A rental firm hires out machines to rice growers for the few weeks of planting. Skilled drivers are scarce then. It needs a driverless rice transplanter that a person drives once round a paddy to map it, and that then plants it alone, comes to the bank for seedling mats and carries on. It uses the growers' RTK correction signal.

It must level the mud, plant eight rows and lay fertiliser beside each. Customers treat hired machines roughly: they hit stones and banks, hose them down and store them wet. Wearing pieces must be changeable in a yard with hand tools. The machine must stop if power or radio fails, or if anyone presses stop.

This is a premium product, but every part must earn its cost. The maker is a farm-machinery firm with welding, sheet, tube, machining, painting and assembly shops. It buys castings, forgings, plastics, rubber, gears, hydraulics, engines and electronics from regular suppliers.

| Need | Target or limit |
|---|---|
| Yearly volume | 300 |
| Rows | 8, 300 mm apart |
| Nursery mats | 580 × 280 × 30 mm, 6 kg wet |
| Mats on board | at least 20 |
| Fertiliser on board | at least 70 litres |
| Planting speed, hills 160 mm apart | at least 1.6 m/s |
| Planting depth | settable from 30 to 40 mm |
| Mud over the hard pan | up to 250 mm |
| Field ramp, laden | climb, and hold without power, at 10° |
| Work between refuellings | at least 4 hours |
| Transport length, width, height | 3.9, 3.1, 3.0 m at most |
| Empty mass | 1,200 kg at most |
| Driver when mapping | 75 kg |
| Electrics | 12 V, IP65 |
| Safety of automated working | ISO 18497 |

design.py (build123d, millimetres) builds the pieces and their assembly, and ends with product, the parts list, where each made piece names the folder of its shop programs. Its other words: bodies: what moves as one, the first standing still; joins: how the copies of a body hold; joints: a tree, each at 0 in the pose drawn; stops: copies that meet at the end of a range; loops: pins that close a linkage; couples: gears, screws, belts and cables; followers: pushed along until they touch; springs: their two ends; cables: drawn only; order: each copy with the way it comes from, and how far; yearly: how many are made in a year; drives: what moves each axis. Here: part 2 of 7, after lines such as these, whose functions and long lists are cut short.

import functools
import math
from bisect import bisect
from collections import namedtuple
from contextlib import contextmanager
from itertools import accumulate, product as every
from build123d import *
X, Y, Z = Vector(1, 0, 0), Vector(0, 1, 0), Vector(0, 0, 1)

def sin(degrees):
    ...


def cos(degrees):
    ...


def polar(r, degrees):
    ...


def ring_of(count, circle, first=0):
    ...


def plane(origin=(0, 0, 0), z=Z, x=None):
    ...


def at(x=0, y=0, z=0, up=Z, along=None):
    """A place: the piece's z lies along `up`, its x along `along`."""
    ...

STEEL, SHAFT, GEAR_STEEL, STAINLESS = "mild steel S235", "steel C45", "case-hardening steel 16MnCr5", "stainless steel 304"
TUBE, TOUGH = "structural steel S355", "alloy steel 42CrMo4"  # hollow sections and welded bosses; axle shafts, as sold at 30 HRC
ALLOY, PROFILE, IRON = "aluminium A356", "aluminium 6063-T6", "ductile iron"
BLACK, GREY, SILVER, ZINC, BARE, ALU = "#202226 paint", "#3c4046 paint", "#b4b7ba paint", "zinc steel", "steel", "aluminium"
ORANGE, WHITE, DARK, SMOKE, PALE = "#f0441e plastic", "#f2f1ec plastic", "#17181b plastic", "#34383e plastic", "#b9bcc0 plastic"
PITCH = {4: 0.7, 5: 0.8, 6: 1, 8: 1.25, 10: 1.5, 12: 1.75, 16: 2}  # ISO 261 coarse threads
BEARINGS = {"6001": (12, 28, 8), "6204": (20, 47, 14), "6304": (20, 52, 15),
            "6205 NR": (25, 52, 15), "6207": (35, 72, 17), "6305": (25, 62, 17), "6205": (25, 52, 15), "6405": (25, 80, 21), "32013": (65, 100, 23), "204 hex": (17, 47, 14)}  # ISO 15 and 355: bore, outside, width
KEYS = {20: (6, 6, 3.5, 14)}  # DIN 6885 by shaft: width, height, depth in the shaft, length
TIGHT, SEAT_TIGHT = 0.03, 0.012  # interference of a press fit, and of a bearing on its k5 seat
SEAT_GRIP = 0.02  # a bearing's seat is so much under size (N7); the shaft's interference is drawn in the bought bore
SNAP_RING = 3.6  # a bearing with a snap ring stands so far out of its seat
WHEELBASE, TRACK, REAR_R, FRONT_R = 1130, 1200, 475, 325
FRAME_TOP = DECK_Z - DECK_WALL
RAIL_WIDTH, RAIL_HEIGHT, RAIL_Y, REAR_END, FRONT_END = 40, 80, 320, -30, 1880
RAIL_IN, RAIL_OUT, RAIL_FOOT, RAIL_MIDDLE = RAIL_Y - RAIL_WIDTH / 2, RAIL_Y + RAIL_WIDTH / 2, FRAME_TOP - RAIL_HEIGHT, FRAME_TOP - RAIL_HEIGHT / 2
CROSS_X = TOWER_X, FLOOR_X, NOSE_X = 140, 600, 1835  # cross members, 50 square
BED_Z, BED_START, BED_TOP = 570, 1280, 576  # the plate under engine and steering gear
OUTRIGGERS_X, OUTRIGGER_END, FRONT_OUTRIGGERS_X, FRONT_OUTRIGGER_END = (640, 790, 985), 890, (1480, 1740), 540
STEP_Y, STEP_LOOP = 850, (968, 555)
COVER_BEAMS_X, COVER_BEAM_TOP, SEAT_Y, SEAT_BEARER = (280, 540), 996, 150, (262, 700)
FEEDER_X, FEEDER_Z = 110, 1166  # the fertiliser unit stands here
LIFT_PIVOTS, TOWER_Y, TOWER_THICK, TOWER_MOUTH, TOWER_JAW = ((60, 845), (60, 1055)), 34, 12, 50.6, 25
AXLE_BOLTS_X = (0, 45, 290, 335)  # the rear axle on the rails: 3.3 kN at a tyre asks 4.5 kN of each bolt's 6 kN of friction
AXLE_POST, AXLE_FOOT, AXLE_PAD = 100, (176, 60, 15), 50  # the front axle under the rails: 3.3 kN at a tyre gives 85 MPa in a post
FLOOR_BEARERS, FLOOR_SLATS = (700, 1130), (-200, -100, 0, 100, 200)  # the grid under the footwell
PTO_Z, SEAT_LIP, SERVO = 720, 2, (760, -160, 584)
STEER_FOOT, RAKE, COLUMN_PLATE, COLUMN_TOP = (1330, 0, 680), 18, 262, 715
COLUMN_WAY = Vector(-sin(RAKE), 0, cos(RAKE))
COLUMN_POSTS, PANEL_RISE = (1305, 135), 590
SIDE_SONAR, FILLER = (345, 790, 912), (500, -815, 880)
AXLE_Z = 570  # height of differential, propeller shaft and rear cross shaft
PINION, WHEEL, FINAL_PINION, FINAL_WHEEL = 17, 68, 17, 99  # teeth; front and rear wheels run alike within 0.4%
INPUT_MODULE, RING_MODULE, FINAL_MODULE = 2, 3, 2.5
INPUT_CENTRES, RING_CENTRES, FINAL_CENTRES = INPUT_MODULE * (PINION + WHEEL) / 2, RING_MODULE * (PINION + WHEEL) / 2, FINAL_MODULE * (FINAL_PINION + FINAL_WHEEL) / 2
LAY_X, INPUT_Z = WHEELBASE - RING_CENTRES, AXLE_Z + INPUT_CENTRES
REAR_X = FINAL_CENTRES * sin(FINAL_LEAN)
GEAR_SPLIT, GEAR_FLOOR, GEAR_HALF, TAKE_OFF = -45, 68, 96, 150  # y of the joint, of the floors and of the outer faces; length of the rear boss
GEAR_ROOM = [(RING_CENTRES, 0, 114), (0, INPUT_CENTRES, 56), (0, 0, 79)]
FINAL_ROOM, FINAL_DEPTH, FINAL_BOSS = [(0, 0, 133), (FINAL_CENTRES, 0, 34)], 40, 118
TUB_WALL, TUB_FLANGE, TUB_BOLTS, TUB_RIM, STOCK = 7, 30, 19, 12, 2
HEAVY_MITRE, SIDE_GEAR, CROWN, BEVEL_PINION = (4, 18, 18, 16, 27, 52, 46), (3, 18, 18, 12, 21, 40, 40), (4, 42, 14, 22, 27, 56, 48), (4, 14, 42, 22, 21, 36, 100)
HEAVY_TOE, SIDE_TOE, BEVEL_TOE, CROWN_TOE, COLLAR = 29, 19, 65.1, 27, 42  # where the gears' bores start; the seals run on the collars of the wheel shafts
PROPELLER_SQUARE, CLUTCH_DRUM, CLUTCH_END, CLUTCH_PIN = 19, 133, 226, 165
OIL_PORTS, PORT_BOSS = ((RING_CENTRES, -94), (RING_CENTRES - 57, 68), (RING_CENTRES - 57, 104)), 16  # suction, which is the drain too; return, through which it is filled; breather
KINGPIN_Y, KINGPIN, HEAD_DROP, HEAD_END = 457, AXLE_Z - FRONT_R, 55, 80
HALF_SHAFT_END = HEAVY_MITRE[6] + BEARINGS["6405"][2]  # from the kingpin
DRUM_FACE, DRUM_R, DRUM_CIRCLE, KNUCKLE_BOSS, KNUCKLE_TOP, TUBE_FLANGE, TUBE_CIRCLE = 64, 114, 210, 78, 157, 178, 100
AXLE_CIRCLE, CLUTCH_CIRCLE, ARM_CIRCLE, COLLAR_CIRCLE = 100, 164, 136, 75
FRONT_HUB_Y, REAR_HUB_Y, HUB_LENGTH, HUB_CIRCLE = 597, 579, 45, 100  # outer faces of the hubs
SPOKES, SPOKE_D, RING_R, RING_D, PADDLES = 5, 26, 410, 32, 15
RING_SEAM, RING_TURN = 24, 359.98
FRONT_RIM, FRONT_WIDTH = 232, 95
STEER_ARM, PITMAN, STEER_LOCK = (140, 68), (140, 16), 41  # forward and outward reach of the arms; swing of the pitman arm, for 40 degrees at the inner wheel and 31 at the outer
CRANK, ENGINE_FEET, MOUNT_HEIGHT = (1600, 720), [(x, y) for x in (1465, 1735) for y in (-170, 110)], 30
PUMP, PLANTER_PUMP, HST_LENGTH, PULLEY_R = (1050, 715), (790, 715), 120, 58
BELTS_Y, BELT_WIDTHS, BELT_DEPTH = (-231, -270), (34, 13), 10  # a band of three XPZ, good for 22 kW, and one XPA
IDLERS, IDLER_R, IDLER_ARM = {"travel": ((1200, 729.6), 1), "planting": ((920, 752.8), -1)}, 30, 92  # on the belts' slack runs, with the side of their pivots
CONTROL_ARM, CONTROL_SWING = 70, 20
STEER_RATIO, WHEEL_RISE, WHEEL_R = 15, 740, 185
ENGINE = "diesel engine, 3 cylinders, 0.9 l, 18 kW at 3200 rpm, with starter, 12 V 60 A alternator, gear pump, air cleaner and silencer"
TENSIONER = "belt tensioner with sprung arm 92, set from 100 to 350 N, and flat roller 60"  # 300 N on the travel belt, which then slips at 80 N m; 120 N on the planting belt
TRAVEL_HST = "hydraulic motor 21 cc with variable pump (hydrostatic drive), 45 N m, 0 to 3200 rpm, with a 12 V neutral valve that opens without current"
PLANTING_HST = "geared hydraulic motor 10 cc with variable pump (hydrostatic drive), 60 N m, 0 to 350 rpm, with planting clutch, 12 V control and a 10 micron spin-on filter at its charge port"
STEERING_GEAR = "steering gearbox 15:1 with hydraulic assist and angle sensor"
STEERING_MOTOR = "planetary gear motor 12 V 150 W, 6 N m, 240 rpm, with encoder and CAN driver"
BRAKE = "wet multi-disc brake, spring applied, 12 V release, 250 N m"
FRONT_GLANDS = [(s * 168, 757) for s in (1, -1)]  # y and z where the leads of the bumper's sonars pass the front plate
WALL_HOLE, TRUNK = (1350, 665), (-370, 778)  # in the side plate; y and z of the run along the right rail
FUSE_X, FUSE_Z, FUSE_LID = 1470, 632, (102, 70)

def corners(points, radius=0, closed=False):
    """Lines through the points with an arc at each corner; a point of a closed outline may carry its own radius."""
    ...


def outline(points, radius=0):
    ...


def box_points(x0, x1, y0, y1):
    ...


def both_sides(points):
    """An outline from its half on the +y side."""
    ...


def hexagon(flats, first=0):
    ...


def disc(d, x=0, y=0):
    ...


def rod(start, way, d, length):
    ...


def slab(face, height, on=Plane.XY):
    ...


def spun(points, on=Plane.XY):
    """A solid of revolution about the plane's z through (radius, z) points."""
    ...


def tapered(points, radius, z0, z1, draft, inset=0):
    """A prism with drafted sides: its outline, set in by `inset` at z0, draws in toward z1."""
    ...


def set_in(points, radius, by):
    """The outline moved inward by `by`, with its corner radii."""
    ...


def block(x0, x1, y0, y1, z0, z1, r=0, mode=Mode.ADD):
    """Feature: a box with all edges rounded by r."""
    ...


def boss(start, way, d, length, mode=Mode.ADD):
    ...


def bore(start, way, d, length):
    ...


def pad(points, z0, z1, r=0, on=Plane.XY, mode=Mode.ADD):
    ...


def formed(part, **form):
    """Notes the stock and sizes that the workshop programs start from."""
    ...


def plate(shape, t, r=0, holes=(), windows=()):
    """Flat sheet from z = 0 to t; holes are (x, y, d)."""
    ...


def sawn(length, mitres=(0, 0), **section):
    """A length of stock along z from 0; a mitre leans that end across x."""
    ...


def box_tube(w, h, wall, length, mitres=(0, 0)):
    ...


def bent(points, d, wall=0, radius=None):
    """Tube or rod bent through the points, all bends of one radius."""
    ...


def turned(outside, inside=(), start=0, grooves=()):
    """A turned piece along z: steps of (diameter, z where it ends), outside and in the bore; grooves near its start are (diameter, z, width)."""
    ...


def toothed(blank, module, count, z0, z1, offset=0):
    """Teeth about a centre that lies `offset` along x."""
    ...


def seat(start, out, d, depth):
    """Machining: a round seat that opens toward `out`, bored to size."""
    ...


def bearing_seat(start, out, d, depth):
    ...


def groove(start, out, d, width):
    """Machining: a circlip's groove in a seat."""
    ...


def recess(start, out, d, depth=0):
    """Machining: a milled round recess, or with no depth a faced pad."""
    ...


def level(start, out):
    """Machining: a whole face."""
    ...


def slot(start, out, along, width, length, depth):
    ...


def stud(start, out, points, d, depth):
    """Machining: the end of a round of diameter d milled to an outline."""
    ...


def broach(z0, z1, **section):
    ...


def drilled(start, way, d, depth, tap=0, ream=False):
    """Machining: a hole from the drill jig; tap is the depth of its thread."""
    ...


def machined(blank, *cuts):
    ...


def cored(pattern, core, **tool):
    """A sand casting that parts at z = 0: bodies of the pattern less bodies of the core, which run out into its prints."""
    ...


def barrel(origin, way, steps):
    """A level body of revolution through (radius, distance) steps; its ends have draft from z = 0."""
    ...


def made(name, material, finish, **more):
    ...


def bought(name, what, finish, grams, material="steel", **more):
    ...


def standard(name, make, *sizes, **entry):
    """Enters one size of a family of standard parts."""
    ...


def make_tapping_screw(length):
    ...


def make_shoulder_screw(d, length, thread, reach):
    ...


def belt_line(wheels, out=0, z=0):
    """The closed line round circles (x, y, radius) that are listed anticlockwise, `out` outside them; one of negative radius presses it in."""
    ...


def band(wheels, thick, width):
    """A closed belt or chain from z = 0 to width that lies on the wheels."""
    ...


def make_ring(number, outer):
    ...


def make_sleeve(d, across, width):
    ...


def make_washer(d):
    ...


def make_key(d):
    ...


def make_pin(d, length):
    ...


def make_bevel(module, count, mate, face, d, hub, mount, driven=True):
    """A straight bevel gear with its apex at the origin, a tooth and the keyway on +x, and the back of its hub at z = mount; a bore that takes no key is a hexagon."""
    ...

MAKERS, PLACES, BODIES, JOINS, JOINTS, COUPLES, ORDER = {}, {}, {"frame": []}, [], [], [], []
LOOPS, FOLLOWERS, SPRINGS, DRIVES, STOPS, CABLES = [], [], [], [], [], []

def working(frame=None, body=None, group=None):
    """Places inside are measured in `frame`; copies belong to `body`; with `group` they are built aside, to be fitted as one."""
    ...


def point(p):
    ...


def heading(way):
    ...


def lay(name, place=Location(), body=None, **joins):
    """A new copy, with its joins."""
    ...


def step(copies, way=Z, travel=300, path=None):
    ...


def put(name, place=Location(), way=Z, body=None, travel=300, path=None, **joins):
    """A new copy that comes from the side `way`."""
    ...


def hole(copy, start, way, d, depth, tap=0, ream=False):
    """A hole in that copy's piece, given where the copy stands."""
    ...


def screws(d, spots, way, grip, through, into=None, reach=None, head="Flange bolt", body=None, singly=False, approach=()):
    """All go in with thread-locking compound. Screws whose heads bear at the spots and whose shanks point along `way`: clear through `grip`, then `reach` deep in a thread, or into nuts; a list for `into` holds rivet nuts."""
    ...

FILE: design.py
def end_bolt(place, shaft, gap=1, body=None):
    """A bolt and a wide washer at the place, which keep what sits on a shaft that ends `gap` behind it."""
    with working(place, body):
        put(standard("Large washer M10", make_washer, 10, bought="large or penny washer ISO7093 M10, 30 x 2.5, zinc steel", material="steel", finish=ZINC, grams=12), travel=20)
        screws(10, [(0, 0, 2.5)], -Z, 2.5 + gap, [], shaft, 15)


def crush_sleeves(name, d, spots, way, length, tube):
    """Sleeves that are welded through a hollow section, for bolts to clamp on."""
    for spot in spots:
        hole(tube, spot, way, d, length + 1)
    step([lay(name, at(*spot, way), weld=tube) for spot in spots], -way, length + 5)


def tapping_screws(spots, way, grip, through, into=None, length=16, body=None):
    """Pan-head screws that form their own thread in plastic: in a hole drilled `into` a copy, or in a cored post."""
    way, name = Vector(way).normalized(), standard(f"Tapping screw 4.8x{length}", make_tapping_screw, length, bought=f"TAPPING 4.8x{length}")
    copies = [lay(name, at(*spot, -way), body) for spot in spots]
    for spot in map(Vector, spots):
        if through:
            hole(through, spot, way, 5.5, grip + 1)
        if into:
            hole(into, spot + way * grip, way, 3.7, length - grip + 1)
    step(copies, -way, length + 5)


def pivot(d, spot, way, length, turning, into, body=None, reach=None):
    """A shoulder screw: the copies `turning` run on its shoulder, and its thread is fast in `into`."""
    way, spot, thread = Vector(way).normalized(), Vector(spot), {8: 6, 10: 8, 12: 10, 16: 12, 20: 16}[d]
    reach = reach or thread
    name = standard(f"Shoulder screw {d}x{length}", make_shoulder_screw, d, length, thread, reach, bought=f"shoulder screw {d} x {length}, M{thread}, 12.9", material="steel", finish=ZINC,
                    grams=round(0.0062 * d * d * (length + 2 * d)), threads=[{"male": True, "d": thread, "pitch": PITCH[thread], "from": [0, 0, 0], "to": [0, 0, -reach]}])
    for copy in turning:
        hole(copy, spot - way * length, way, d, length + 1, ream=True)
    hole(into, spot, way, thread, reach + 4 * PITCH[thread], reach + 2 * PITCH[thread])
    return put(name, at(*spot, -way), -way, body, length + reach + 5)


def bearing(number, place, way, housing, shaft, still, turning, travel=200):
    """A rolling bearing, pressed into `housing` of the body `still` and onto `shaft` of the body `turning`."""
    d, across, width = BEARINGS[number]
    kind = {"32013": "tapered roller bearing 32013 X", "204 hex": "agricultural ball bearing 204 hex, triple-lip mud seals"}.get(number, f"deep groove ball bearing {number} 2RS")
    what = f"{kind}, {d} x {across} x {width}"
    rings = [lay(standard(f"Bearing {number} {ring} ring", make_ring, number, ring == "outer", bought=what, material="bearing steel 100Cr6", finish=BARE,
                          grams=round(share * 0.0042 * (across ** 2 - d ** 2) * width)), place, body, **({"press": seat_of} if seat_of else {}))
             for ring, share, body, seat_of in (("outer", 0.7, still, housing), ("inner", 0.3, turning, shaft))]
    step(rings, way, travel)
    return rings


def seal(d, across, place, way, housing, body=None):
    name = standard(f"Shaft seal {d}x{across}", make_sleeve, d, across, 7, bought=f"rotary shaft seal {d} x {across} x 7, type AS, nbr", material="rubber NBR", finish="black rubber", grams=round(across / 4))
    return put(name, place, way, body, press=housing)


def plug(across, place, way, housing, body=None):
    name = standard(f"End cap {across}", make_pin, across, 7, bought=f"sealing end cap EC {across} x 7, nbr", material="rubber NBR", finish="black rubber", grams=round(across * across / 130))
    return put(name, place, way, body, press=housing)


def unit(way, travel, *parts):
    """The parts of one bought unit, each (name, place, body), fitted as one."""
    copies = [lay(*part) for part in parts]
    step(copies, way, travel)
    return copies


def key(d, place, z, shaft, body=None, along=None):
    """The key in the keyway at z of a shaft that stands at `place`."""
    width, height, depth, length = KEYS[d]
    name = standard(f"Key {width}x{height}x{length}", make_key, d, bought=f"parallel key DIN6885 A {width} x {height} x {length}, steel C45", material=SHAFT, finish=BARE, grams=round(width * height * length * 0.0075))
    return put(name, place * at(d / 2 - depth, 0, z, X, Z), Plane(place).x_dir, body, 30, along and [Plane(place).x_dir * (depth + 0.5), along * 150], press=shaft)


def pin(d, length, place, way, into, body=None, path=None):
    return put(standard(f"Dowel pin {d}x{length}", make_pin, d, length, bought=f"ISO2338 {d}x{length}"), place, way, body, length + 20, path, press=into)


def joint(name, on, centre, axis, kind="hinge", moves=None, **more):
    """A joint that moves the body of its own name."""
    JOINTS.append({"name": name, "type": kind, "on": on, "moves": moves or name, "at": point(centre), "axis": heading(axis), **more})
    return name


def couple(follows, drive, ratio, between, **more):
    COUPLES.append({"follows": follows, "drive": drive, **({"ratio": ratio} if ratio else {}), "between": list(between), **more})


def loop(a, b, centre, axis, **more):
    LOOPS.append({"between": [a, b], "at": point(centre), "axis": heading(axis), **more})


def drive(name, by, rated, peak, speed, **more):
    DRIVES.append({"joint": name, "by": list(by), "rated": rated, "peak": peak, "speed": speed, **more})


def cable(d, finish, *route, bend=4):
    """A lead or hose along points, its corners rounded by `bend` diameters; a body's name among them says what carries those that follow."""
    bodies = accumulate(route, lambda body, item: item if isinstance(item, str) else body, initial="frame")
    spots = [(body, Vector(p)) for body, p in zip(bodies, route) if not isinstance(p, str)]
    legs = [b - a for (_, a), (_, b) in zip(spots, spots[1:])]
    stations = [(*spots[0], legs[0])]
    for (body, p), a, b in zip(spots[1:], legs, legs[1:]):
        reach = min(bend * d * max(math.tan(math.radians(a.get_angle(b) / 2)), 0.3), 0.48 * a.length, 0.48 * b.length)
        stations += [(body, p - a.normalized() * reach, a), (body, p + b.normalized() * reach, b)]
    CABLES.append({"d": d, "finish": finish, "through": [[body, point(p), heading(way)] for body, p, way in (*stations, (*spots[-1], legs[-1]))]})


def copies_of(name):
    shape = MAKERS[name]()
    return [place * shape for place in PLACES[name]]


# ---------------------------------------------------------------- carrier frame
@made("Frame rail", TUBE, BLACK)
def make_frame_rail():
    return box_tube(RAIL_WIDTH, RAIL_HEIGHT, 5, FRONT_END - REAR_END)


@made("Rail sleeve", STEEL, BLACK)
def make_rail_sleeve():
    return sawn(RAIL_WIDTH, type="tube", d=20, wall=3)


@made("Cross member", TUBE, BLACK)
def make_cross_member():
    return box_tube(50, 50, 5, 2 * RAIL_IN)


@made("Front plate", STEEL, BLACK)
def make_front_plate():
    windows = [outline(box_points(y - 75, y + 75, 640, 700), 12) for y in (-170, 0, 170)]
    return plate(box_points(-RAIL_OUT, RAIL_OUT, BED_Z, FRAME_TOP), 6, 6, holes=[*((y, 598, 24) for y in range(-150, 151, 75)), *((y, z, 26) for y, z in FRONT_GLANDS)], windows=windows)


@made("Side plate", STEEL, BLACK)
def make_side_plate():
    window = Pos(FUSE_X, FUSE_Z) * outline(box_points(-FUSE_LID[0] / 2 - 2, FUSE_LID[0] / 2 + 2, -FUSE_LID[1] / 2 - 2, FUSE_LID[1] / 2 + 2), 8)
    return plate([(BED_START + 20, BED_Z), (FRONT_END, BED_Z), (FRONT_END, RAIL_FOOT), (BED_START - 10, RAIL_FOOT)], 6, holes=[(*WALL_HOLE, 70), (1790, 660, 80)], windows=[window])


@made("Engine bed", STEEL, BLACK)
def make_engine_bed():
    half = RAIL_OUT - 6
    windows = [outline(box_points(1510, 1690, -140, 140), 20), outline(box_points(1775, 1860, -280, 280), 20)]
    return plate(box_points(BED_START, FRONT_END, -half, half), 6, holes=[(STEER_FOOT[0], 0, 64)], windows=windows)


@made("Front guard", TUBE, BLACK)
def make_front_guard():
    return bent([(0, -RAIL_IN, 0), (75, -RAIL_IN, 0), (75, RAIL_IN, 0), (0, RAIL_IN, 0)], 22, 2, 44)


@made("Outrigger", TUBE, BLACK)
def make_outrigger():
    return box_tube(30, 30, 3, OUTRIGGER_END - RAIL_OUT)


@made("Front outrigger", TUBE, BLACK)
def make_front_outrigger():
    return box_tube(30, 30, 3, FRONT_OUTRIGGER_END - RAIL_OUT)


@made("Boarding step", TUBE, GREY)
def make_boarding_step():
    """It hangs from two outriggers; y is outward."""
    half, out, drop = (OUTRIGGERS_X[2] - OUTRIGGERS_X[1]) / 2, STEP_LOOP[0] - OUTRIGGER_END + 15, FRAME_TOP - 30 - STEP_LOOP[1]
    side = [(0, 0), (0, -60), (out, -drop)]
    return bent([*((-half, y, z) for y, z in side), *((half, y, z) for y, z in side[::-1])], 20, 2, 40)


@made("Cover post", TUBE, BLACK)
def make_cover_post():
    return box_tube(30, 30, 3, COVER_BEAM_TOP - 30 - FRAME_TOP)


@made("Cover beam", TUBE, BLACK)
def make_cover_beam():
    return box_tube(30, 30, 3, 2 * OUTRIGGER_END)


@made("Seat bearer", TUBE, BLACK)
def make_seat_bearer():
    return box_tube(RAIL_WIDTH, RAIL_HEIGHT, 5, SEAT_BEARER[1] - SEAT_BEARER[0])


@made("Side sonar tab", STEEL, BLACK)
def make_side_sonar_tab():
    low, high = SIDE_SONAR[2] - 32, COVER_BEAM_TOP - 30
    return plate([(SIDE_SONAR[0] - 30, low), (SIDE_SONAR[0] + 30, low), (SIDE_SONAR[0] + 30, high), (COVER_BEAMS_X[0] - 12, high), (COVER_BEAMS_X[0] - 12, high - 20)], 4, 4)


@made("Filler tab", STEEL, BLACK)
def make_filler_tab():
    return plate(box_points(FILLER[0] - 28, COVER_BEAMS_X[1] + 12, FILLER[2] - 60, COVER_BEAM_TOP - 30), 4, 4)


@made("Feeder post", TUBE, BLACK)
def make_feeder_post():
    return box_tube(RAIL_WIDTH, RAIL_HEIGHT, 4, FEEDER_Z - 8 - FRAME_TOP)


@made("Feeder pad", STEEL, BLACK)
def make_feeder_pad():
    return plate(box_points(-68, 68, -21, 21), 8, 5)


@made("Tower plate", STEEL, BLACK)
def make_tower_plate():
    """Its jaw is welded round three sides of the cross member"""
    (x, low), (_, high) = LIFT_PIVOTS
    back, jaw = TOWER_X - 25, FRAME_TOP - TOWER_MOUTH
    shape = [(back + 50, jaw - TOWER_JAW, 10), (back + 50, jaw), (back, jaw), (back, FRAME_TOP), (back + 50, FRAME_TOP), (back + 50, FRAME_TOP + 40, 30),
             (x + 30, high + 30, 28), (x - 30, high + 30, 28), (x - 30, low - 30, 30), (x + 20, jaw - TOWER_JAW, 20)]
    return machined(plate(shape, TOWER_THICK), *(drilled((x, z, TOWER_THICK), -Z, 20, TOWER_THICK + 2, ream=True) for z in (low, high)))


@made("Shaft hanger", STEEL, BLACK)
def make_shaft_hanger():
    """The lip behind its bearing takes the pull of the telescopic shaft"""
    blank = plate([(-33, -33, 30), (33, -33, 30), (33, FRAME_TOP - 50 - PTO_Z), (-33, FRAME_TOP - 50 - PTO_Z)], 12, holes=[(0, 0, 41)])
    return machined(blank, bearing_seat((0, 0, 12), Z, 47, 12 - SEAT_LIP))


@made("Transmission plate", STEEL, BLACK)
def make_transmission_plate():
    """Seen from the front; it carries the planting transmission."""
    return plate([(-230, SERVO[2]), (-90, SERVO[2]), (-40, 640, 20), (70, 640, 20), (70, FRAME_TOP - 5), (-230, FRAME_TOP - 5)], 8, holes=[(0, PTO_Z, 40)])


@made("Servo shelf", STEEL, BLACK)
def make_servo_shelf():
    return plate([(FLOOR_X + 33 - SERVO[0], -45), (45, -45, 10), (45, 45, 10), (FLOOR_X + 33 - SERVO[0], 45)], 6, holes=[(0, 0, 48)])


@made("Axle post", TUBE, BLACK)
def make_axle_post():
    return box_tube(AXLE_POST, RAIL_WIDTH, 5, RAIL_FOOT - AXLE_Z - AXLE_PAD - AXLE_FOOT[2])


@made("Axle foot", TUBE, BLACK)
def make_axle_foot():
    length, width, thick = AXLE_FOOT
    return plate(box_points(-length / 2, length / 2, -width / 2, width / 2), thick, 8)


@made("Floor cleat", STEEL, BLACK)
def make_floor_cleat():
    return plate(box_points(-15, 15, 0, 34), 10, 2)


@made("Floor bearer", TUBE, BLACK)
def make_floor_bearer():
    return box_tube(30, 30, 3, 2 * RAIL_IN - 6)


@made("Floor slat", TUBE, BLACK)
def make_floor_slat():
    return box_tube(30, 20, 2, FLOOR_BEARERS[1] - FLOOR_BEARERS[0] - 30)


@made("Column post", TUBE, BLACK)
def make_column_post():
    under = Vector(STEER_FOOT) + COLUMN_WAY * COLUMN_PLATE
    return box_tube(30, 30, 3, under.Z + (COLUMN_POSTS[0] - under.X) * sin(RAKE) / cos(RAKE) - BED_TOP, (0, RAKE))


@made("Column plate", STEEL, BLACK)
def make_column_plate():
    blank = plate(both_sides([(-80, 155), (-30, 155), (42, 120)]), 12, 10, holes=[(0, -85, 24)])
    return machined(blank, bearing_seat((0, 0, 12), Z, 47, 13))


@made("Column tube", STEEL, BLACK)
def make_column_tube():
    return sawn(COLUMN_TOP - 24 - COLUMN_PLATE - 12, type="tube", d=57, wall=3)


@made("Column head", TUBE, BLACK)
def make_column_head():
    return turned([(57, 24)], [(40, 10), (47 - SEAT_GRIP, 24)])


@made("Panel bracket", STEEL, BLACK)
def make_panel_bracket():
    """x forward from the column."""
    return plate(both_sides([(-36, 36), (20, 72), (190, 72)]), 5, 8, holes=[(0, 0, 57.2), (115, 0, 16)])


# ---------------------------------------------------------------- gear case and axles
def tub(room, depth, bosses, extra=(), cored_holes=(), cores=()):
    """An open gear case with its rim at z = 0; bosses (x, y, radius, height) stand outside on its floor."""
    lean = lambda z: z * 0.026
    shell = lambda out, z0, z1: Solid.make_loft([belt_line(room, out - lean(z), z) for z in (z0, z1)], ruled=True)
    walls = [shell(TUB_WALL, 0, depth + TUB_WALL), shell(TUB_FLANGE, -STOCK, TUB_RIM), *extra]
    walls += [Solid.make_cone(r + lean(top - depth), r, top - depth, Plane((x, y, depth))) for x, y, r, top in bosses]
    core_print = Solid.make_loft([belt_line(room, -lean(-STOCK), -STOCK), belt_line(room, -2, -30)], ruled=True)
    pins = [Solid.make_cone(r + 0.05 * (top - depth), r - 0.75, top - depth + 16, Plane((x, y, depth - 1))) for x, y, r, top in cored_holes]
    return cored(walls, [shell(0, -STOCK, depth), core_print, *pins, *cores], parting=-STOCK)


def rim_holes(room, count, symmetric=False):
    """The bolts round a case, and two dowels between them, across from each other; symmetric about x where one case serves both sides."""
    line = belt_line(room, TUB_BOLTS)
    start = line.param_at_point((-room[0][2] - TUB_BOLTS, 0, 0)) if symmetric else 0
    spots = [tuple(line.position_at((start + k / (2 * count)) % 1))[:2] for k in range(2 * count)]
    return spots[1::2], spots[::count]


def gear_case(s):
    """Drawn from the lay shaft, z outward from the joint."""
    room = [(x, -s * y, r) for x, y, r in GEAR_ROOM][::-s]
    floor, face, middle = GEAR_FLOOR - s * GEAR_SPLIT, GEAR_HALF - s * GEAR_SPLIT, -GEAR_SPLIT
    shafts = [(RING_CENTRES, 0, 62, 72), (0, -s * INPUT_CENTRES, 50, 47), (0, 0, 50, 47)]
    hump = lambda r, start, length: slab(outline([(-r - 2, -STOCK), (r + 2, -STOCK), (r, middle + r, r - 1), (-r, middle + r, r - 1)]), length + 2, Plane.YZ.offset(start - 2)).split(plane((start, 0, 0), (1, 0, -0.026)))
    nose, tunnel = [hump(40, -TAKE_OFF - 4, 83)] * (s > 0), [hump(26, -TAKE_OFF - 30, 28.5), rod((-TAKE_OFF - 10, 0, middle), X, 50, 90)] * (s > 0)
    ports = [(x, -y) for x, y in OIL_PORTS] * (s > 0)
    blank = tub(room, floor, [(x, y, r, face + STOCK) for x, y, r, _ in shafts] + [(x, y, 15, floor + PORT_BOSS + STOCK) for x, y in ports], nose, [(x, y, d / 2 - 8, face + STOCK) for x, y, _, d in shafts], tunnel)
    take_off = [recess((-TAKE_OFF, 0, middle), -X, 124), bearing_seat((-TAKE_OFF, 0, middle), -X, 62, 62), groove((9.85 - TAKE_OFF, 0, middle), -X, 65, 2.15)] * (s > 0)
    return machined(blank, level((0, 0, face), Z), *(bearing_seat((x, y, face), Z, d, 21) for x, y, _, d in shafts), *(recess((x, y, floor + PORT_BOSS), Z, 32) for x, y in ports), level((0, 0, 0), -Z), *take_off)


@made("Left gear case", ALLOY, ALU)
def make_left_gear_case():
    return gear_case(1)


@made("Right gear case", ALLOY, ALU)
def make_right_gear_case():
    return gear_case(-1)


def tip(module, count):
    return module * (count + 2)


def hex_end(z, way, flats=17, length=24):
    return stud((0, 0, z), Z * way, hexagon(flats), {17: 20, 21: 25, 27: 32}[flats], length)


def six_flats(z0, z1, across):
    """Machining: a hexagon on a shaft that is too long to stand in the mill, cut flat by flat."""
    return [slot((*polar(across / 2 + 3, a), (z0 + z1) / 2), (*polar(1, a), 0), (*polar(1, a + 90), 0), z1 - z0, z1 - z0 + across, 3) for a in range(30, 360, 60)]


@made("Input pinion", GEAR_STEEL, BARE)
def make_input_pinion():
    blank = turned([(20, -75), (25, 45), (tip(INPUT_MODULE, PINION), 67), (25, 75), (20, 89)], start=-GEAR_HALF - 24)
    return machined(toothed(blank, INPUT_MODULE, PINION, 45, 67), hex_end(-GEAR_HALF - 24, -1))


@made("Lay shaft", GEAR_STEEL, BARE)
def make_lay_shaft():
    blank = turned([(20, -75), (25, -58), (tip(RING_MODULE, PINION), -34), (32, GEAR_FLOOR - 2), (25, 75), (20, GEAR_HALF + 24)], start=-89)
    return machined(toothed(blank, RING_MODULE, PINION, -58, -34), hex_end(GEAR_FLOOR - 2, 1, 27, GEAR_FLOOR - 2 - HEAVY_TOE), hex_end(GEAR_HALF + 24, 1))


@made("Input gear", GEAR_STEEL, BARE)
def make_input_gear():
    width = GEAR_FLOOR - 2 - HEAVY_MITRE[6]
    return machined(toothed(turned([(tip(INPUT_MODULE, WHEEL), width)], [(27, width)]), INPUT_MODULE, WHEEL, 0, width), broach(0, width, type="hex", af=27 - TIGHT))


@made("Lay spacer", STEEL, BARE)
def make_lay_spacer():
    """It passes the mitre gear's thrust on to the bearing."""
    return make_sleeve(25.2, 28.5, 9)


@made("Ring gear", GEAR_STEEL, BARE)
def make_ring_gear():
    """It is the lid of the differential too, and sits on the spigot of its case."""
    return toothed(turned([(tip(RING_MODULE, WHEEL), 55), (44, 75), (35, 92)], [(100, SIDE_GEAR[6]), (25.1, 92)], 35), RING_MODULE, WHEEL, 35, 55)


@made("Differential case", SHAFT, BARE)
def make_differential_case():
    return machined(turned([(99.94, -35), (142, -25), (102, 49), (44, 75), (35, 92)], [(88, SIDE_GEAR[6]), (25.1, 92)], -39), drilled((51, 0, 0), -X, 20, 104, ream=True))


@made("Spider pin", SHAFT, BARE)
def make_spider_pin():
    """The spider gears turn on it; its head is pressed into the case."""
    return turned([(19.93, 43), (20 + TIGHT, 50)], start=-50)


@bought("Hose nipple", "hose nipple M16, bore 11, with bonded seal", ZINC, 38, threads=[{"male": True, "d": 16, "pitch": 2, "from": [0, 0, 0], "to": [0, 0, -PORT_BOSS]}])
def make_hose_nipple():
    with BuildPart() as nipple:
        add(turned([(16, 0), (22, 8), (13, 26)], [(11, 26)], -PORT_BOSS))
        add(slab(outline(hexagon(22)) - disc(11), 6, Plane.XY.offset(2)))
    return nipple.part


@bought("Bore circlip", "bore circlip DIN 472 62 x 2, groove 65 x 2.15", "blackened steel", 12, "spring steel", flexible=True)
def make_bore_circlip():
    return plate(disc(65), 2, holes=[(0, -1.1, 56.2), (0, -29, 12)])


@bought("Head circlip", "bore circlip DIN 472 80 x 2.5, groove 83.5 x 2.65", "blackened steel", 22, "spring steel", flexible=True)
def make_head_circlip():
    return plate(disc(83.5), 2.5, holes=[(0, -1.4, 72.3), (0, -38, 14)])


@bought("Kingpin circlip", "shaft circlip DIN 471 65 x 2.5, groove 62 x 2.65", "blackened steel", 18, "spring steel", flexible=True)
def make_kingpin_circlip():
    return plate(disc(72, 0, 1.3), 2.5, holes=[(0, 0, 62), (0, -33, 12)])


@bought("Heavy mitre gear", "mitre gear module 4, 18 teeth, case-hardened, hexagon bore 27", BARE, 350)
def make_heavy_mitre_gear():
    return make_bevel(*HEAVY_MITRE)


@bought("Side gear", "mitre gear module 3, 18 teeth, case-hardened, hexagon bore 21", BARE, 190)
def make_side_gear():
    return make_bevel(*SIDE_GEAR)


@bought("Spider gear", "mitre gear module 3, 18 teeth, case-hardened, plain bore 20", BARE, 200)
def make_spider_gear():
    return make_bevel(*SIDE_GEAR[:4], 20, *SIDE_GEAR[5:], driven=False)


@bought("Crown wheel", "bevel gear module 4, 42 teeth, hardened, hexagon bore 27", BARE, 1460)
def make_crown_wheel():
    return make_bevel(*CROWN)


@bought("Bevel pinion", "bevel pinion module 4, 14 teeth, hardened, hexagon bore 21", BARE, 330)
def make_bevel_pinion():
    return make_bevel(*BEVEL_PINION)


def square_end(z):
    half = PROPELLER_SQUARE / 2
    return stud((0, 0, z), Z, box_points(-half, half, -half, half), 25, 30)


@made("Take-off shaft", TOUGH, BARE)
def make_take_off_shaft():
    """Its collar stands between the mitre gear and the first bearing."""
    blank = turned([(32, HEAVY_MITRE[6]), (34, TAKE_OFF - 62), (25, TAKE_OFF + 40)], start=HEAVY_TOE)
    return machined(blank, hex_end(HEAVY_TOE, -1, 27, HEAVY_MITRE[6] - HEAVY_TOE), square_end(TAKE_OFF + 40))


@made("Take-off spacer", STEEL, BARE)
def make_take_off_spacer():
    return make_sleeve(52, 61.8, 16)


@made("Propeller shaft", TUBE, BLACK)
def make_propeller_shaft():
    return sawn(round(LAY_X - TAKE_OFF - 10 - REAR_X - 211), type="box", w=PROPELLER_SQUARE + 6, h=PROPELLER_SQUARE + 6, wall=2.9, r=3.5)

@made("Half shaft", TOUGH, BARE)
def make_half_shaft():
    """Its inner end is journalled in the differential."""
    back = KINGPIN_Y + HEAVY_MITRE[6]
    blank = turned([(25, GEAR_HALF + 12), (32, back), (25, KINGPIN_Y + HALF_SHAFT_END - 1)], start=SIDE_TOE)
    return machined(blank, *six_flats(SIDE_TOE - 2, SIDE_GEAR[6] + 1, 21), *six_flats(KINGPIN_Y + HEAVY_TOE, back + 7, 27))


@made("Front axle case", IRON, GREY)
def make_front_axle_case():
    """x outward from the machine's middle, y down the kingpin; the pad on its back is bolted under the frame."""
    pin_x, (length, width, _) = KINGPIN_Y, AXLE_FOOT
    seat_pad = box_points(RAIL_Y - width / 2 - 3, RAIL_Y + width / 2 + 3, -AXLE_PAD - 4.5, -24)
    trunk = barrel((0, 0, 0), X, [(36, GEAR_HALF), (36, GEAR_HALF + 14), (30, GEAR_HALF + 50), (30, RAIL_Y - 70), (36, RAIL_Y - 40), (36, pin_x - 75), (48, pin_x - 45), (48, pin_x + HEAD_END + STOCK)])
    head = barrel((pin_x, 0, 0), Y, [(46, 0), (47, HEAD_DROP - 20), (59, HEAD_DROP - 15), (59, HEAD_DROP + STOCK)])
    way = barrel((0, 0, 0), X, [(23, GEAR_HALF - 45), (23, RAIL_Y + 30), (29, RAIL_Y + 50), (29, pin_x - 65), (37, pin_x - 40), (37, pin_x + HEAD_END + 40)])
    flange = barrel((0, 0, 0), X, [(62, GEAR_HALF - STOCK), (62, GEAR_HALF + 11.5)])
    blank = cored([trunk, flange, head, *(tapered(seat_pad, 5, 0, s * length / 2, 1.3) for s in (1, -1))], [way, barrel((pin_x, 0, 0), Y, [(36, 0), (36, HEAD_DROP + 35)])])
    return machined(blank, recess((GEAR_HALF, 0, 0), -X, 128), seat((GEAR_HALF, 0, 0), -X, 52, 7),
                    recess((pin_x + HEAD_END, 0, 0), X, 100), bearing_seat((pin_x + HEAD_END, 0, 0), X, 80, HEAD_END - 17), groove((pin_x + HALF_SHAFT_END + 2.65, 0, 0), X, 83.5, 2.65),
                    recess((pin_x, HEAD_DROP, 0), Y, 122), seat((pin_x, HEAD_DROP, 0), Y, 80, HEAD_DROP - 17), recess((RAIL_Y, -AXLE_PAD, 0), -Y, length + 16))


@made("Kingpin tube", SHAFT, BARE)
def make_kingpin_tube():
    """z from the axis of the crown wheel; the rear axle has one as its pinion carrier."""
    top = KINGPIN - HEAD_DROP
    end = KINGPIN - HEAVY_MITRE[6] - 1
    return turned([(65, KNUCKLE_TOP), (72, TUBE_FLANGE), (118, top), (79.96, end)], [(52 - SEAT_GRIP, BEVEL_PINION[6] + 15), (44, end - 14), (52 - SEAT_GRIP, end)], 96, [(62, KNUCKLE_TOP - 56.65, 2.65)])


@made("Kingpin spacer", STEEL, BARE)
def make_kingpin_spacer():
    """Between the outer rings; it passes the weight on the knuckle to the upper bearing."""
    return make_sleeve(88, 99.8, 8)


@made("Kingpin shaft", TOUGH, BARE)
def make_kingpin_shaft():
    top = KINGPIN - HEAVY_TOE
    return machined(turned([(25, KINGPIN - HEAVY_MITRE[6]), (32, top)], start=66), hex_end(66, -1, 21, BEVEL_PINION[6] - 66), hex_end(top, 1, 27, HEAVY_MITRE[6] - HEAVY_TOE))


@made("Rear pinion shaft", TOUGH, BARE)
def make_rear_pinion_shaft():
    back = KINGPIN - HEAVY_MITRE[6]
    return machined(turned([(25, back), (30, back + 6), (25, 240)], start=66), hex_end(66, -1, 21, BEVEL_PINION[6] - 66), square_end(240))


def drum(boss_r, boss_end, neck, neck_room):
    """The case of a crown wheel: x along its axis, the open side at -x, y up the neck."""
    shell = barrel((0, 0, 0), X, [(DRUM_R, -DRUM_FACE - STOCK), (DRUM_R, 15 - DRUM_FACE), (97, 19 - DRUM_FACE), (97, 20), (max(boss_r + 1, 72), 44), (boss_r, 46), (boss_r, boss_end + STOCK)])
    room = barrel((0, 0, 0), X, [(90, -DRUM_FACE - 40), (90, 17), (max(boss_r - 8, 68), 37), (31, 39), (31, boss_end + 35)])
    behind_joint = barrel((0, 0, 0), X, [(200, 5 - DRUM_FACE), (200, 100)])
    return cored([shell, barrel((0, 0, 0), Y, neck) & behind_joint], [room, barrel((0, 0, 0), Y, neck_room)])


@made("Knuckle", IRON, GREY)
def make_knuckle():
    blank = drum(45, KNUCKLE_BOSS, [(40, 50), (58, 95), (58, KNUCKLE_TOP - 19), (78, KNUCKLE_TOP - 14), (78, KNUCKLE_TOP + STOCK)], [(32, 50), (46, 92), (46, KNUCKLE_TOP + 35)])
    return machined(blank, recess((-DRUM_FACE, 0, 0), -X, 2 * DRUM_R + 4), recess((KNUCKLE_BOSS, 0, 0), X, 94), bearing_seat((KNUCKLE_BOSS, 0, 0), X, 72, 24),
                    recess((0, KNUCKLE_TOP, 0), Y, 160), bearing_seat((0, KNUCKLE_TOP, 0), Y, 100, 54))


@made("Rear axle case", IRON, GREY)
def make_rear_axle_case():
    blank = drum(91, DRUM_FACE, [(41, 60), (43, TUBE_FLANGE - 30), (59, TUBE_FLANGE - 18), (59, TUBE_FLANGE + STOCK)], [(29, 50), (29, TUBE_FLANGE + 35)])
    return machined(blank, recess((-DRUM_FACE, 0, 0), -X, 2 * DRUM_R + 4), recess((DRUM_FACE, 0, 0), X, 192), bearing_seat((DRUM_FACE, 0, 0), X, 72, 17),
                    recess((0, TUBE_FLANGE, 0), Y, 122), recess((0, TUBE_FLANGE, 0), Y, 73, 22), seat((0, KNUCKLE_TOP - 1, 0), Y, 65.06, 86))


@made("Drum cover", STEEL, GREY)
def make_drum_cover():
    return machined(plate(disc(2 * DRUM_R), 12, holes=[(0, 0, 46)]), bearing_seat((0, 0, 12), Z, 52, 13))


@made("Bearing collar", STEEL, ZINC)
def make_bearing_collar():
    """It holds a wheel bearing by its snap ring, and takes the cap that keeps the mud out."""
    return turned([(88, 6), (62, 25)], [(58.5, 1.1), (52, 25)])


@made("Front wheel shaft", TOUGH, BARE)
def make_front_wheel_shaft():
    end = FRONT_HUB_Y - KINGPIN_Y - 1
    blank = turned([(25, -CROWN[6]), (32, -CROWN_TOE), (34.5, KNUCKLE_BOSS - 24), (35, KNUCKLE_BOSS - 7), (COLLAR, end + 1 - HUB_LENGTH), (32, end)], start=1 - DRUM_FACE - 12 - SNAP_RING)
    return machined(blank, hex_end(-CROWN[6], -1, 27, CROWN[6] - CROWN_TOE), hex_end(end, 1, 27, HUB_LENGTH - 1))


def shaft_spacer(length):
    return make_sleeve(25.2, 32, length)


@made("Front crown spacer", STEEL, BARE)
def make_front_crown_spacer():
    return shaft_spacer(DRUM_FACE + 12 + SNAP_RING - BEARINGS["6205 NR"][2] - CROWN[6])


@made("Rear crown spacer", STEEL, BARE)
def make_rear_crown_spacer():
    return shaft_spacer(DRUM_FACE - SNAP_RING - CROWN[6])


@made("Final gear spacer", STEEL, BARE)
def make_final_gear_spacer():
    return shaft_spacer(19 + SNAP_RING - BEARINGS["6205 NR"][2])


@made("Crown shaft", TOUGH, BARE)
def make_crown_shaft():
    return machined(turned([(25, -CROWN[6]), (32, -CROWN_TOE), (35, 80), (25, 110)], start=-110), hex_end(-110, -1, 21, 30), hex_end(-CROWN[6], -1, 27, CROWN[6] - CROWN_TOE), hex_end(110, 1, 21, 30))


@made("Axle flange", STEEL, GREY)
def make_axle_flange():
    return plate(disc(CLUTCH_CIRCLE + 26), 12, holes=[(0, 0, 58)])


@made("Clutch drum", TUBE, GREY)
def make_clutch_drum():
    return machined(sawn(CLUTCH_END - 10 - DRUM_FACE - 12, type="tube", d=CLUTCH_DRUM, wall=4), drilled((CLUTCH_DRUM / 2, 0, 60), -X, 8, 6))


@made("Clutch drum ring", STEEL, GREY)
def make_clutch_drum_ring():
    """Six lobes, between which a socket reaches the bolts at the drum's other end."""
    lobes = [p for a in range(30, 390, 60) for p in ((*polar(CLUTCH_CIRCLE / 2 + 15, a), 12), (*polar(CLUTCH_DRUM / 2 + 3, a + 30), 12))]
    return plate(lobes, 10, holes=[(0, 0, CLUTCH_DRUM - 10)])


@made("Axle tube", TUBE, GREY)
def make_axle_tube():
    return sawn(RAIL_OUT - CLUTCH_END - 12, type="tube", d=70, wall=4)


@made("Final cover", STEEL, GREY)
def make_final_cover():
    """Drawn in side view from the wheel's axis; it hangs the axle on the frame rail."""
    rise, top, front = AXLE_Z - REAR_R, FRAME_TOP - REAR_R, AXLE_BOLTS_X[-1] + 22
    with BuildSketch() as shape:
        add(Face(belt_line([(0, 0, FINAL_ROOM[0][2]), (REAR_X, rise, FINAL_ROOM[1][2])], TUB_FLANGE)))
        add(outline([(-110, 100), (160, 100), (front, top - 85, 12), (front, top, 12), (REAR_END, top, 12)]))
    return machined(plate(shape.sketch, 12, holes=[(0, 0, 46), (REAR_X, rise, 46), (35, 220, 70), (195, 225, 84)]), bearing_seat((0, 0, 12), Z, 52, 13), bearing_seat((REAR_X, rise, 12), Z, 52, 13))


@made("Final case", IRON, GREY)
def make_final_case():
    ribs = [Rot(0, 0, a) * Solid.make_loft([Pos(0, 0, z) * corners(box_points(30, x, -t, t), 0, True) for z, x, t in ((FINAL_DEPTH + 2, 125, 5), (FINAL_BOSS - 12, 46, 3))], ruled=True) for a in (60, 140, 220, 300)]
    blank = tub(FINAL_ROOM, FINAL_DEPTH, [(0, 0, 45, FINAL_BOSS + STOCK), (FINAL_CENTRES, 0, 34, FINAL_DEPTH + 22)], ribs, [(0, 0, 32, FINAL_BOSS + STOCK)])
    return machined(blank, level((0, 0, 0), -Z), bearing_seat((FINAL_CENTRES, 0, FINAL_DEPTH), -Z, 52, 15), recess((0, 0, FINAL_BOSS), Z, 94), bearing_seat((0, 0, FINAL_BOSS), Z, 72, 24))


CLUTCH = "multi-plate side clutch 120, spring engaged, 500 N m, released by a ball ramp with a 12 V 10 W pilot coil, hexagon bores 21"  # a tyre grips with 256 N m here


@bought("Clutch coil", CLUTCH, BARE, 1900)
def make_clutch_coil():
    return turned([(120, 114)], [(60.1, 114)], 72)


@bought("Side clutch", CLUTCH, BARE, 3400)
def make_side_clutch():
    with BuildPart() as clutch:
        add(turned([(44, 8), (118, 71.9), (60, 114.1), (70, 122), (44, 140)]))
        for z in (0, 110):
            pad(hexagon(21), z, z + 30, mode=Mode.SUBTRACT)
    return clutch.part


@made("Final pinion", GEAR_STEEL, BARE)
def make_final_pinion():
    cover = RAIL_OUT + 12
    blank = turned([(25, cover + 2), (30, cover + 5), (tip(FINAL_MODULE, FINAL_PINION), cover + 37), (30, cover + FINAL_DEPTH), (25, cover + FINAL_DEPTH + 14)], start=190)
    return machined(toothed(blank, FINAL_MODULE, FINAL_PINION, cover + 5, cover + 37), hex_end(190, -1, 21, 30))


@made("Final gear", GEAR_STEEL, BARE)
def make_final_gear():
    return machined(toothed(turned([(tip(FINAL_MODULE, FINAL_WHEEL), 28), (60, 31)], [(27, 31)]), FINAL_MODULE, FINAL_WHEEL, 0, 28), broach(0, 31, type="hex", af=27 - TIGHT))


@made("Rear wheel shaft", TOUGH, BARE)
def make_rear_wheel_shaft():
    gear, collar = RAIL_OUT + 19, RAIL_OUT + 12 + FINAL_BOSS - 7
    blank = turned([(25, gear), (32, gear + 31), (34.5, collar - 17), (35, collar), (COLLAR, REAR_HUB_Y - HUB_LENGTH), (32, REAR_HUB_Y - 1)], start=RAIL_OUT + 1 - SNAP_RING)
    return machined(blank, hex_end(gear, -1, 27, 31), hex_end(REAR_HUB_Y - 1, 1, 27, HUB_LENGTH - 1))


# ---------------------------------------------------------------- wheels and steering arms
@made("Wheel hub", SHAFT, BLACK)
def make_wheel_hub():
    return machined(turned([(52, -14), (128, 0)], [(27, 0)], -HUB_LENGTH), broach(-HUB_LENGTH, 0, type="hex", af=27.05))


@made("End washer", STEEL, ZINC)
def make_end_washer():
    return plate(disc(60), 6)


@made("Front wheel disc", STEEL, "#d9d6cc paint")
def make_front_wheel_disc():
    return plate(disc(2 * FRONT_RIM - 10), 6, holes=[(0, 0, 62)])


@bought("Front tyre", "solid rubber paddy tyre 650 x 95, lugged, bonded on a flanged steel band", "black rubber", 19000, "rubber on steel")
def make_front_tyre():
    """Its flange lies on z = 3."""
    half, tread = FRONT_WIDTH / 2, FRONT_R - 28
    lugs = [Rot(0, 0, 20 * k + 10 * (s < 0)) * slab(outline([(FRONT_RIM + 25, -12), (FRONT_R - 1.2, -24), (FRONT_R, -8), (FRONT_R, 8), (FRONT_RIM + 25, 14)]), half + 6, Plane.XY.offset(-6 if s > 0 else -half)) for k in range(18) for s in (1, -1)]
    with BuildPart() as tyre:
        add(spun([(FRONT_RIM - 38, 3), (FRONT_RIM - 4, 3), (FRONT_RIM - 4, 4 - half), (FRONT_RIM + 30, 4 - half, 20), (tread, -28, 14), (tread, 28, 14), (FRONT_RIM + 30, half - 4, 20), (FRONT_RIM - 4, half - 4), (FRONT_RIM - 4, 9), (FRONT_RIM - 38, 9)]))
        add(lugs)
    return tyre.part


@made("Spoke plate", STEEL, BLACK)
def make_spoke_plate():
    """A star that backs the spokes."""
    star = [p for a in range(0, 360, 360 // SPOKES) for p in ((*polar(235, a - 5), 5), (*polar(235, a + 5), 5), (*polar(120, a + 180 / SPOKES), 70))]
    return plate(star, 8, holes=[(0, 0, 62)])


@made("Hub disc", STEEL, BLACK)
def make_hub_disc():
    return plate(disc(200), 6, holes=[(0, 0, 62), *((x, y, 28) for x, y in ring_of(SPOKES, HUB_CIRCLE, 180 / SPOKES))])


@made("Spoke", TUBE, BLACK)
def make_spoke():
    return sawn(RING_R - RING_D / 2 - 70.25, type="tube", d=SPOKE_D, wall=4)


def hoop(wall=0):
    """Its ends meet at the seam, between two spokes."""
    with BuildPart() as ring:
        with BuildSketch(Plane.XZ.rotated((0, 0, RING_SEAM))), Locations((RING_R, 0)):
            Circle(RING_D / 2)
            if wall:
                Circle(RING_D / 2 - wall, mode=Mode.SUBTRACT)
        revolve(axis=Axis.Z, revolution_arc=RING_TURN)
    return ring.part


@made("Wheel ring", TUBE, BLACK)
def make_wheel_ring():
    return formed(hoop(4), kind="hoop", d=RING_D, wall=4, radius=RING_R, seam=RING_SEAM, turn=RING_TURN)


@made("Rear tyre", "rubber NR", "black rubber")
def make_rear_tyre():
    """Moulded over ring and spokes; the paddles lean back from the tread."""
    crown, foot = RING_R + 31, RING_R - 23
    blade = [(foot - 6, 20), (foot - 6, 40), (REAR_R - 22, 14), (REAR_R, 9), (REAR_R, -7), (REAR_R - 25, -8)]
    wide, narrow = (Solid.make_loft([Pos(0, 0, z) * corners(set_in(blade, 0, 0.04 * abs(z)), 0, True) for z in (-half, 0, half)], ruled=True) for half in (62, 40))
    paddles = [Rot(0, 0, 180 + 360 * k / PADDLES) * (wide if k % 3 else narrow) for k in range(PADDLES)]
    with BuildPart() as outer:
        add(spun([(foot, 0), (foot + 3, -21, 12), (RING_R + 14, -24, 14), (crown - 1, -11, 6), (crown, 0), (crown - 1, 11, 6), (RING_R + 14, 24, 14), (foot + 3, 21, 12)]))
        add(paddles)
    weld = Rot(0, 0, RING_SEAM) * rod((RING_R, -4, 0), Y, RING_D + 0.4, 8)
    stubs = [rod((*polar(foot - 45, a), 0), (*polar(1, a), 0), SPOKE_D, RING_R - foot + 45) for a in range(0, 360, 360 // SPOKES)]
    steel = hoop().fuse(weld, *stubs)
    return formed(outer.part - steel, kind="overmould", outer=outer.part, insert=steel, stubs=stubs)


@made("Steering arm", STEEL, BLACK)
def make_steering_arm():
    """x toward its pin; it also keeps the kingpin bearings in the knuckle, and carries their seal."""
    return machined(plate(disc(158) + Face(belt_line([(0, 0, 52), (math.hypot(*STEER_ARM), 0, 15)])), 10, holes=[(0, 0, 84)]), seat((0, 0, 10), Z, 90, 11))


@made("Pitman arm", STEEL, BLACK)
def make_pitman_arm():
    return plate(Face(belt_line([(0, 0, 32), (PITMAN[0], -PITMAN[1], 15), (*PITMAN, 15)])), 12)


def tie_rod_ends(s):
    return Vector(WHEELBASE + STEER_ARM[0], s * (KINGPIN_Y + STEER_ARM[1])), Vector(STEER_FOOT[0] + PITMAN[0], s * PITMAN[1])


@bought("Tie rod", "adjustable tie rod M14 with two rod ends, bore 12", ZINC, 660)
def make_tie_rod():
    length = (tie_rod_ends(1)[1] - tie_rod_ends(1)[0]).length
    with BuildPart() as tie:
        boss((0, 0, 8), X, 13, length)
        for x, way in ((0, 1), (length, -1)):
            boss((x, 0, 0), Z, 30, 16)
            add(slab(outline(hexagon(17)), 12, plane((x + way * 45, 0, 8), X * way)))
            bore((x, 0, 0), Z, 12, 16)
    return tie.part


# ---------------------------------------------------------------- engine, transmissions and steering gear
@bought("Engine", ENGINE, "#4a4f55 paint", 88000, "cast iron")
def make_engine():
    """From the middle of the crankshaft, which lies along y."""
    foot = BED_TOP + MOUNT_HEIGHT - CRANK[1]
    with BuildPart() as engine:
        block(-105, 105, -195, 130, foot, 90, 14)  # crankcase
        block(-70, 70, -185, 120, 80, 290, 10)  # cylinders
        block(-82, 82, -190, 125, 285, 350, 8)  # head
        block(-55, 55, -175, 110, 345, 400, 18)  # rocker cover
        block(-80, 80, -130, 125, foot - 22, foot + 20, 14)  # sump
        boss((0, -225, 15), Y, 225, 40)  # flywheel housing
        for x, y in ENGINE_FEET:
            pad(box_points(*sorted((0, x - CRANK[0] + math.copysign(24, x - CRANK[0]))), y - 24, y + 24), foot, foot + 12, 8)
        boss((-135, -190, 30), Y, 76, 170)  # starter
        boss((-118, 0, 190), Y, 105, 115)  # alternator
        block(-135, -65, -150, -30, 150, 240, 8)  # injection pump
        block(-165, -100, 30, 100, -30, 50, 8)  # gear pump
        boss((-120, -150, 420), Y, 115, 260)  # air cleaner
        boss((-95, -20, 320), Z, 45, 80)
        boss((150, -150, 20), Y, 100, 260)  # silencer
        boss((192, 80, 20), -Z, 28, 190)  # tail pipe
        boss((98, -160, 310), Y, 42, 250)  # manifold
        boss((110, -60, 40), Z, 38, 275)
        bore((0, -225, 0), Y, 30.1, 80)
    return engine.part


@bought("Crankshaft", ENGINE, BARE, 420)
def make_crankshaft():
    return turned([(30, 228), (20 + TIGHT, 268)], start=145.2)


@bought("Engine mount", "rubber bobbin mount 50 x 30, M8 both ends", "black rubber", 130, "rubber NR")
def make_engine_mount():
    return turned([(50, 3), (44, MOUNT_HEIGHT - 3), (50, MOUNT_HEIGHT)])


@bought("Radiator", "radiator 260 x 280 with 12 V 80 W fan and stays", BLACK, 5200, "aluminium")
def make_radiator():
    """From the middle of its feet; the core faces +y."""
    with BuildPart() as radiator:
        block(-130, 130, -18, 18, 265, 485)
        for z in (235, 480):
            block(-135, 135, -22, 22, z, z + 35, 8)
        for x in (-120, 120):
            block(x - 15, x + 15, -15, 15, 0, 240)
        boss((0, -44, 375), Y, 210, 28)
        boss((-70, 0, 510), Z, 42, 18)
        add([Solid.make_box(240, 3, 4, Plane((-120, 15, z))) for z in range(275, 480, 12)], mode=Mode.SUBTRACT)
    return radiator.part


def pulley(width):
    return turned([(2 * PULLEY_R + 18, 0), (2 * PULLEY_R, width), (2 * PULLEY_R + 18, width + 2)], [(20, width + 2)], -2)


@bought("Travel pulley", "V-belt pulley, three grooves SPZ, 132 mm, taper bush 20", "blackened steel", 2100, "cast iron")
def make_travel_pulley():
    return pulley(BELT_WIDTHS[0])


@bought("Planting pulley", "V-belt pulley, one groove SPA, 132 mm, taper bush 20", "blackened steel", 1200, "cast iron")
def make_planting_pulley():
    return pulley(BELT_WIDTHS[1])


def v_belt(rear, front, idler, width):
    """In side view, from the rear pulley."""
    return band([(x - rear[0], z - rear[1], r) for x, z, r in ((*rear, PULLEY_R), (*front, PULLEY_R), (*idler, -IDLER_R - BELT_DEPTH))], BELT_DEPTH, width)


@bought("Tensioner arm", TENSIONER, ZINC, 620)
def make_tensioner_arm():
    """From its foot on the rail, x toward the roller."""
    with BuildPart() as arm:
        extrude(Face(belt_line([(0, 0, 32), (IDLER_ARM, 0, 16)])), amount=14, dir=Z)
        add(turned([(12, 70.2), (20, 73)], start=14).moved(Pos(IDLER_ARM, 0, 0)))
        bore((0, 0, 4), Z, 26, 10)
    return arm.part


@bought("Tensioner roller", TENSIONER, DARK, 210, "PA6")
def make_tensioner_roller():
    return make_sleeve(12.1, 2 * IDLER_R, 55.8)


@bought("Travel belt", "banded cogged V-belt, three ribs, 3 XPZ 1550", "black rubber", 420, "rubber", flexible=True)
def make_travel_belt():
    return v_belt(PUMP, CRANK, IDLERS["travel"][0], BELT_WIDTHS[0])


@bought("Planting belt", "cogged V-belt XPA 950", "black rubber", 110, "rubber", flexible=True)
def make_planting_belt():
    return v_belt(PLANTER_PUMP, PUMP, IDLERS["planting"][0], BELT_WIDTHS[1])


@bought("Travel transmission", TRAVEL_HST, ALU, 11000, "aluminium and steel")
def make_travel_transmission():
    """z outward from the gear case, on the axis of its motor."""
    pump, control = (PUMP[0] - LAY_X, PUMP[1] - INPUT_Z), (0, SERVO[2] + 6 - INPUT_Z, -SERVO[1] - GEAR_HALF)
    with BuildPart() as case:
        extrude(Face(belt_line([(0, 0, 50), (*pump, 50)])), amount=HST_LENGTH, dir=Z)
        boss(control, Y, 50, 40)
        boss((*pump, HST_LENGTH), Z, 50, 12)
        boss((-40, 0, 30), -X, 36, 55)  # neutral valve
        add([Solid.make_box(70, 14, 4, Plane((pump[0] - 35, pump[1] + 42, z))) for z in range(15, HST_LENGTH - 10, 14)])
        bore((0, 0, 0), Z, 30.1, 40)
        bore((*pump, 70), Z, 20.1, 70)
        bore(control, Y, 20.1, 20)
    return case.part


def hex_socket(d, length, depth=24):
    with BuildPart() as socket:
        add(turned([(d, length)]))
        pad(hexagon(17), 0, depth, mode=Mode.SUBTRACT)
    return socket.part


@bought("Travel output", TRAVEL_HST, BARE, 160)
def make_travel_output():
    return hex_socket(30, 39.9)


@bought("Travel input", TRAVEL_HST, BARE, 290)
def make_travel_input():
    return turned([(20 + TIGHT, -BELTS_Y[1] - GEAR_HALF + 15)], start=70.1)


@bought("Swash-plate shaft", TRAVEL_HST, BARE, 200)
def make_swash_plate_shaft():
    return make_gearmotor_output()


@bought("Planting transmission", PLANTING_HST, ALU, 9500, "aluminium and steel")
def make_planting_transmission():
    """From the middle of its output, on the face that is bolted down."""
    x, z = PLANTER_PUMP[0] - FLOOR_X - 33, PLANTER_PUMP[1] - PTO_Z
    with BuildPart() as case:
        block(0, 115, -52, 52, -52, 52, 10)
        block(60, x + 52, -215, -40, z - 52, z + 52, 22)
        boss((x, -250, z), Y, 50, 40)
        boss((70, 50, 0), Y, 45, 50)  # control solenoid
        boss((x, -50, z), Y, 76, 110)  # oil filter
        bore((0, 0, 0), X, 30.1, 40)
        bore((x, -250, z), Y, 20.1, 60)
    return case.part


@bought("Planting output", PLANTING_HST, BARE, 160)
def make_planting_output():
    return hex_socket(30, 39.9)


@bought("Planting input", PLANTING_HST, BARE, 230)
def make_planting_input():
    return turned([(20 + TIGHT, 15 - BELTS_Y[1])], start=190.1)


@bought("Brake", BRAKE, GREY, 2300)
def make_brake():
    return turned([(100, 45)], [(40.1, 30), (8, 45)])


@bought("Brake hub", BRAKE, BARE, 230)
def make_brake_hub():
    return hex_socket(40, 29.9)


@made("Control arm", STEEL, ZINC)
def make_control_arm():
    return plate(Face(belt_line([(0, 0, 23), (CONTROL_ARM, 0, 11)])), 8)


@made("Control rod", STEEL, ZINC)
def make_control_rod():
    return plate(Face(belt_line([(0, 0, 10), (LAY_X - SERVO[0], 0, 10)])), 5)


@bought("Steering gear", STEERING_GEAR, GREY, 7200, "cast iron")
def make_steering_gear():
    """From the point where column and output meet."""
    foot = BED_TOP - STEER_FOOT[2]
    with BuildPart() as case:
        pad(box_points(-45, 45, -62, 62), foot, foot + 16, 12)
        add(Solid.make_cylinder(44, 100, Plane((0, 0, foot))))
        boss(COLUMN_WAY * -25, COLUMN_WAY, 72, 85)
        boss((0, -30, -45), -Y, 60, 50)
        bore((0, 0, foot), Z, 30.1, -foot)
        bore(COLUMN_WAY * -0.1, COLUMN_WAY, 28.1, 61)
    return case.part


@bought("Steering output", STEERING_GEAR, BARE, 1100)
def make_steering_output():
    low = FRONT_R + KNUCKLE_TOP + 38.2 - STEER_FOOT[2]
    return turned([(60, low + 18), (30, -4.5)], start=low)


@bought("Steering input", STEERING_GEAR, BARE, 230)
def make_steering_input():
    return Part(hex_socket(28, 60, 30).mirror(Plane.XY.offset(30)).solids())


@made("Steering column", SHAFT, ZINC)
def make_steering_column():
    return sawn(WHEEL_RISE + 29 - 30, type="hex", af=17)


@made("Column spacer", STEEL, ZINC)
def make_column_spacer():
    return sawn(WHEEL_RISE - COLUMN_TOP, type="tube", d=25, wall=2.5)


@made("Column gear", SHAFT, BARE)
def make_column_gear():
    return machined(toothed(turned([(tip(INPUT_MODULE, WHEEL), 12), (36, 23)], [(16.9, 23)]), INPUT_MODULE, WHEEL, 0, 12), broach(0, 23, type="hex", af=17 - TIGHT))


@made("Motor pinion", SHAFT, BARE)
def make_motor_pinion():
    return toothed(turned([(tip(INPUT_MODULE, PINION), 14)], [(12, 14)]), INPUT_MODULE, PINION, 0, 14)


@bought("Steering motor", STEERING_MOTOR, BLACK, 2400)
def make_steering_motor():
    with BuildPart() as motor:
        add(turned([(72, 70), (64, 160), (58, 190)]))
        bore((0, 0, 0), Z, 12.1, 30)
    return motor.part


@bought("Steering motor shaft", STEERING_MOTOR, BARE, 60)
def make_steering_motor_shaft():
    return turned([(12 + TIGHT, 29.9)], start=-39)
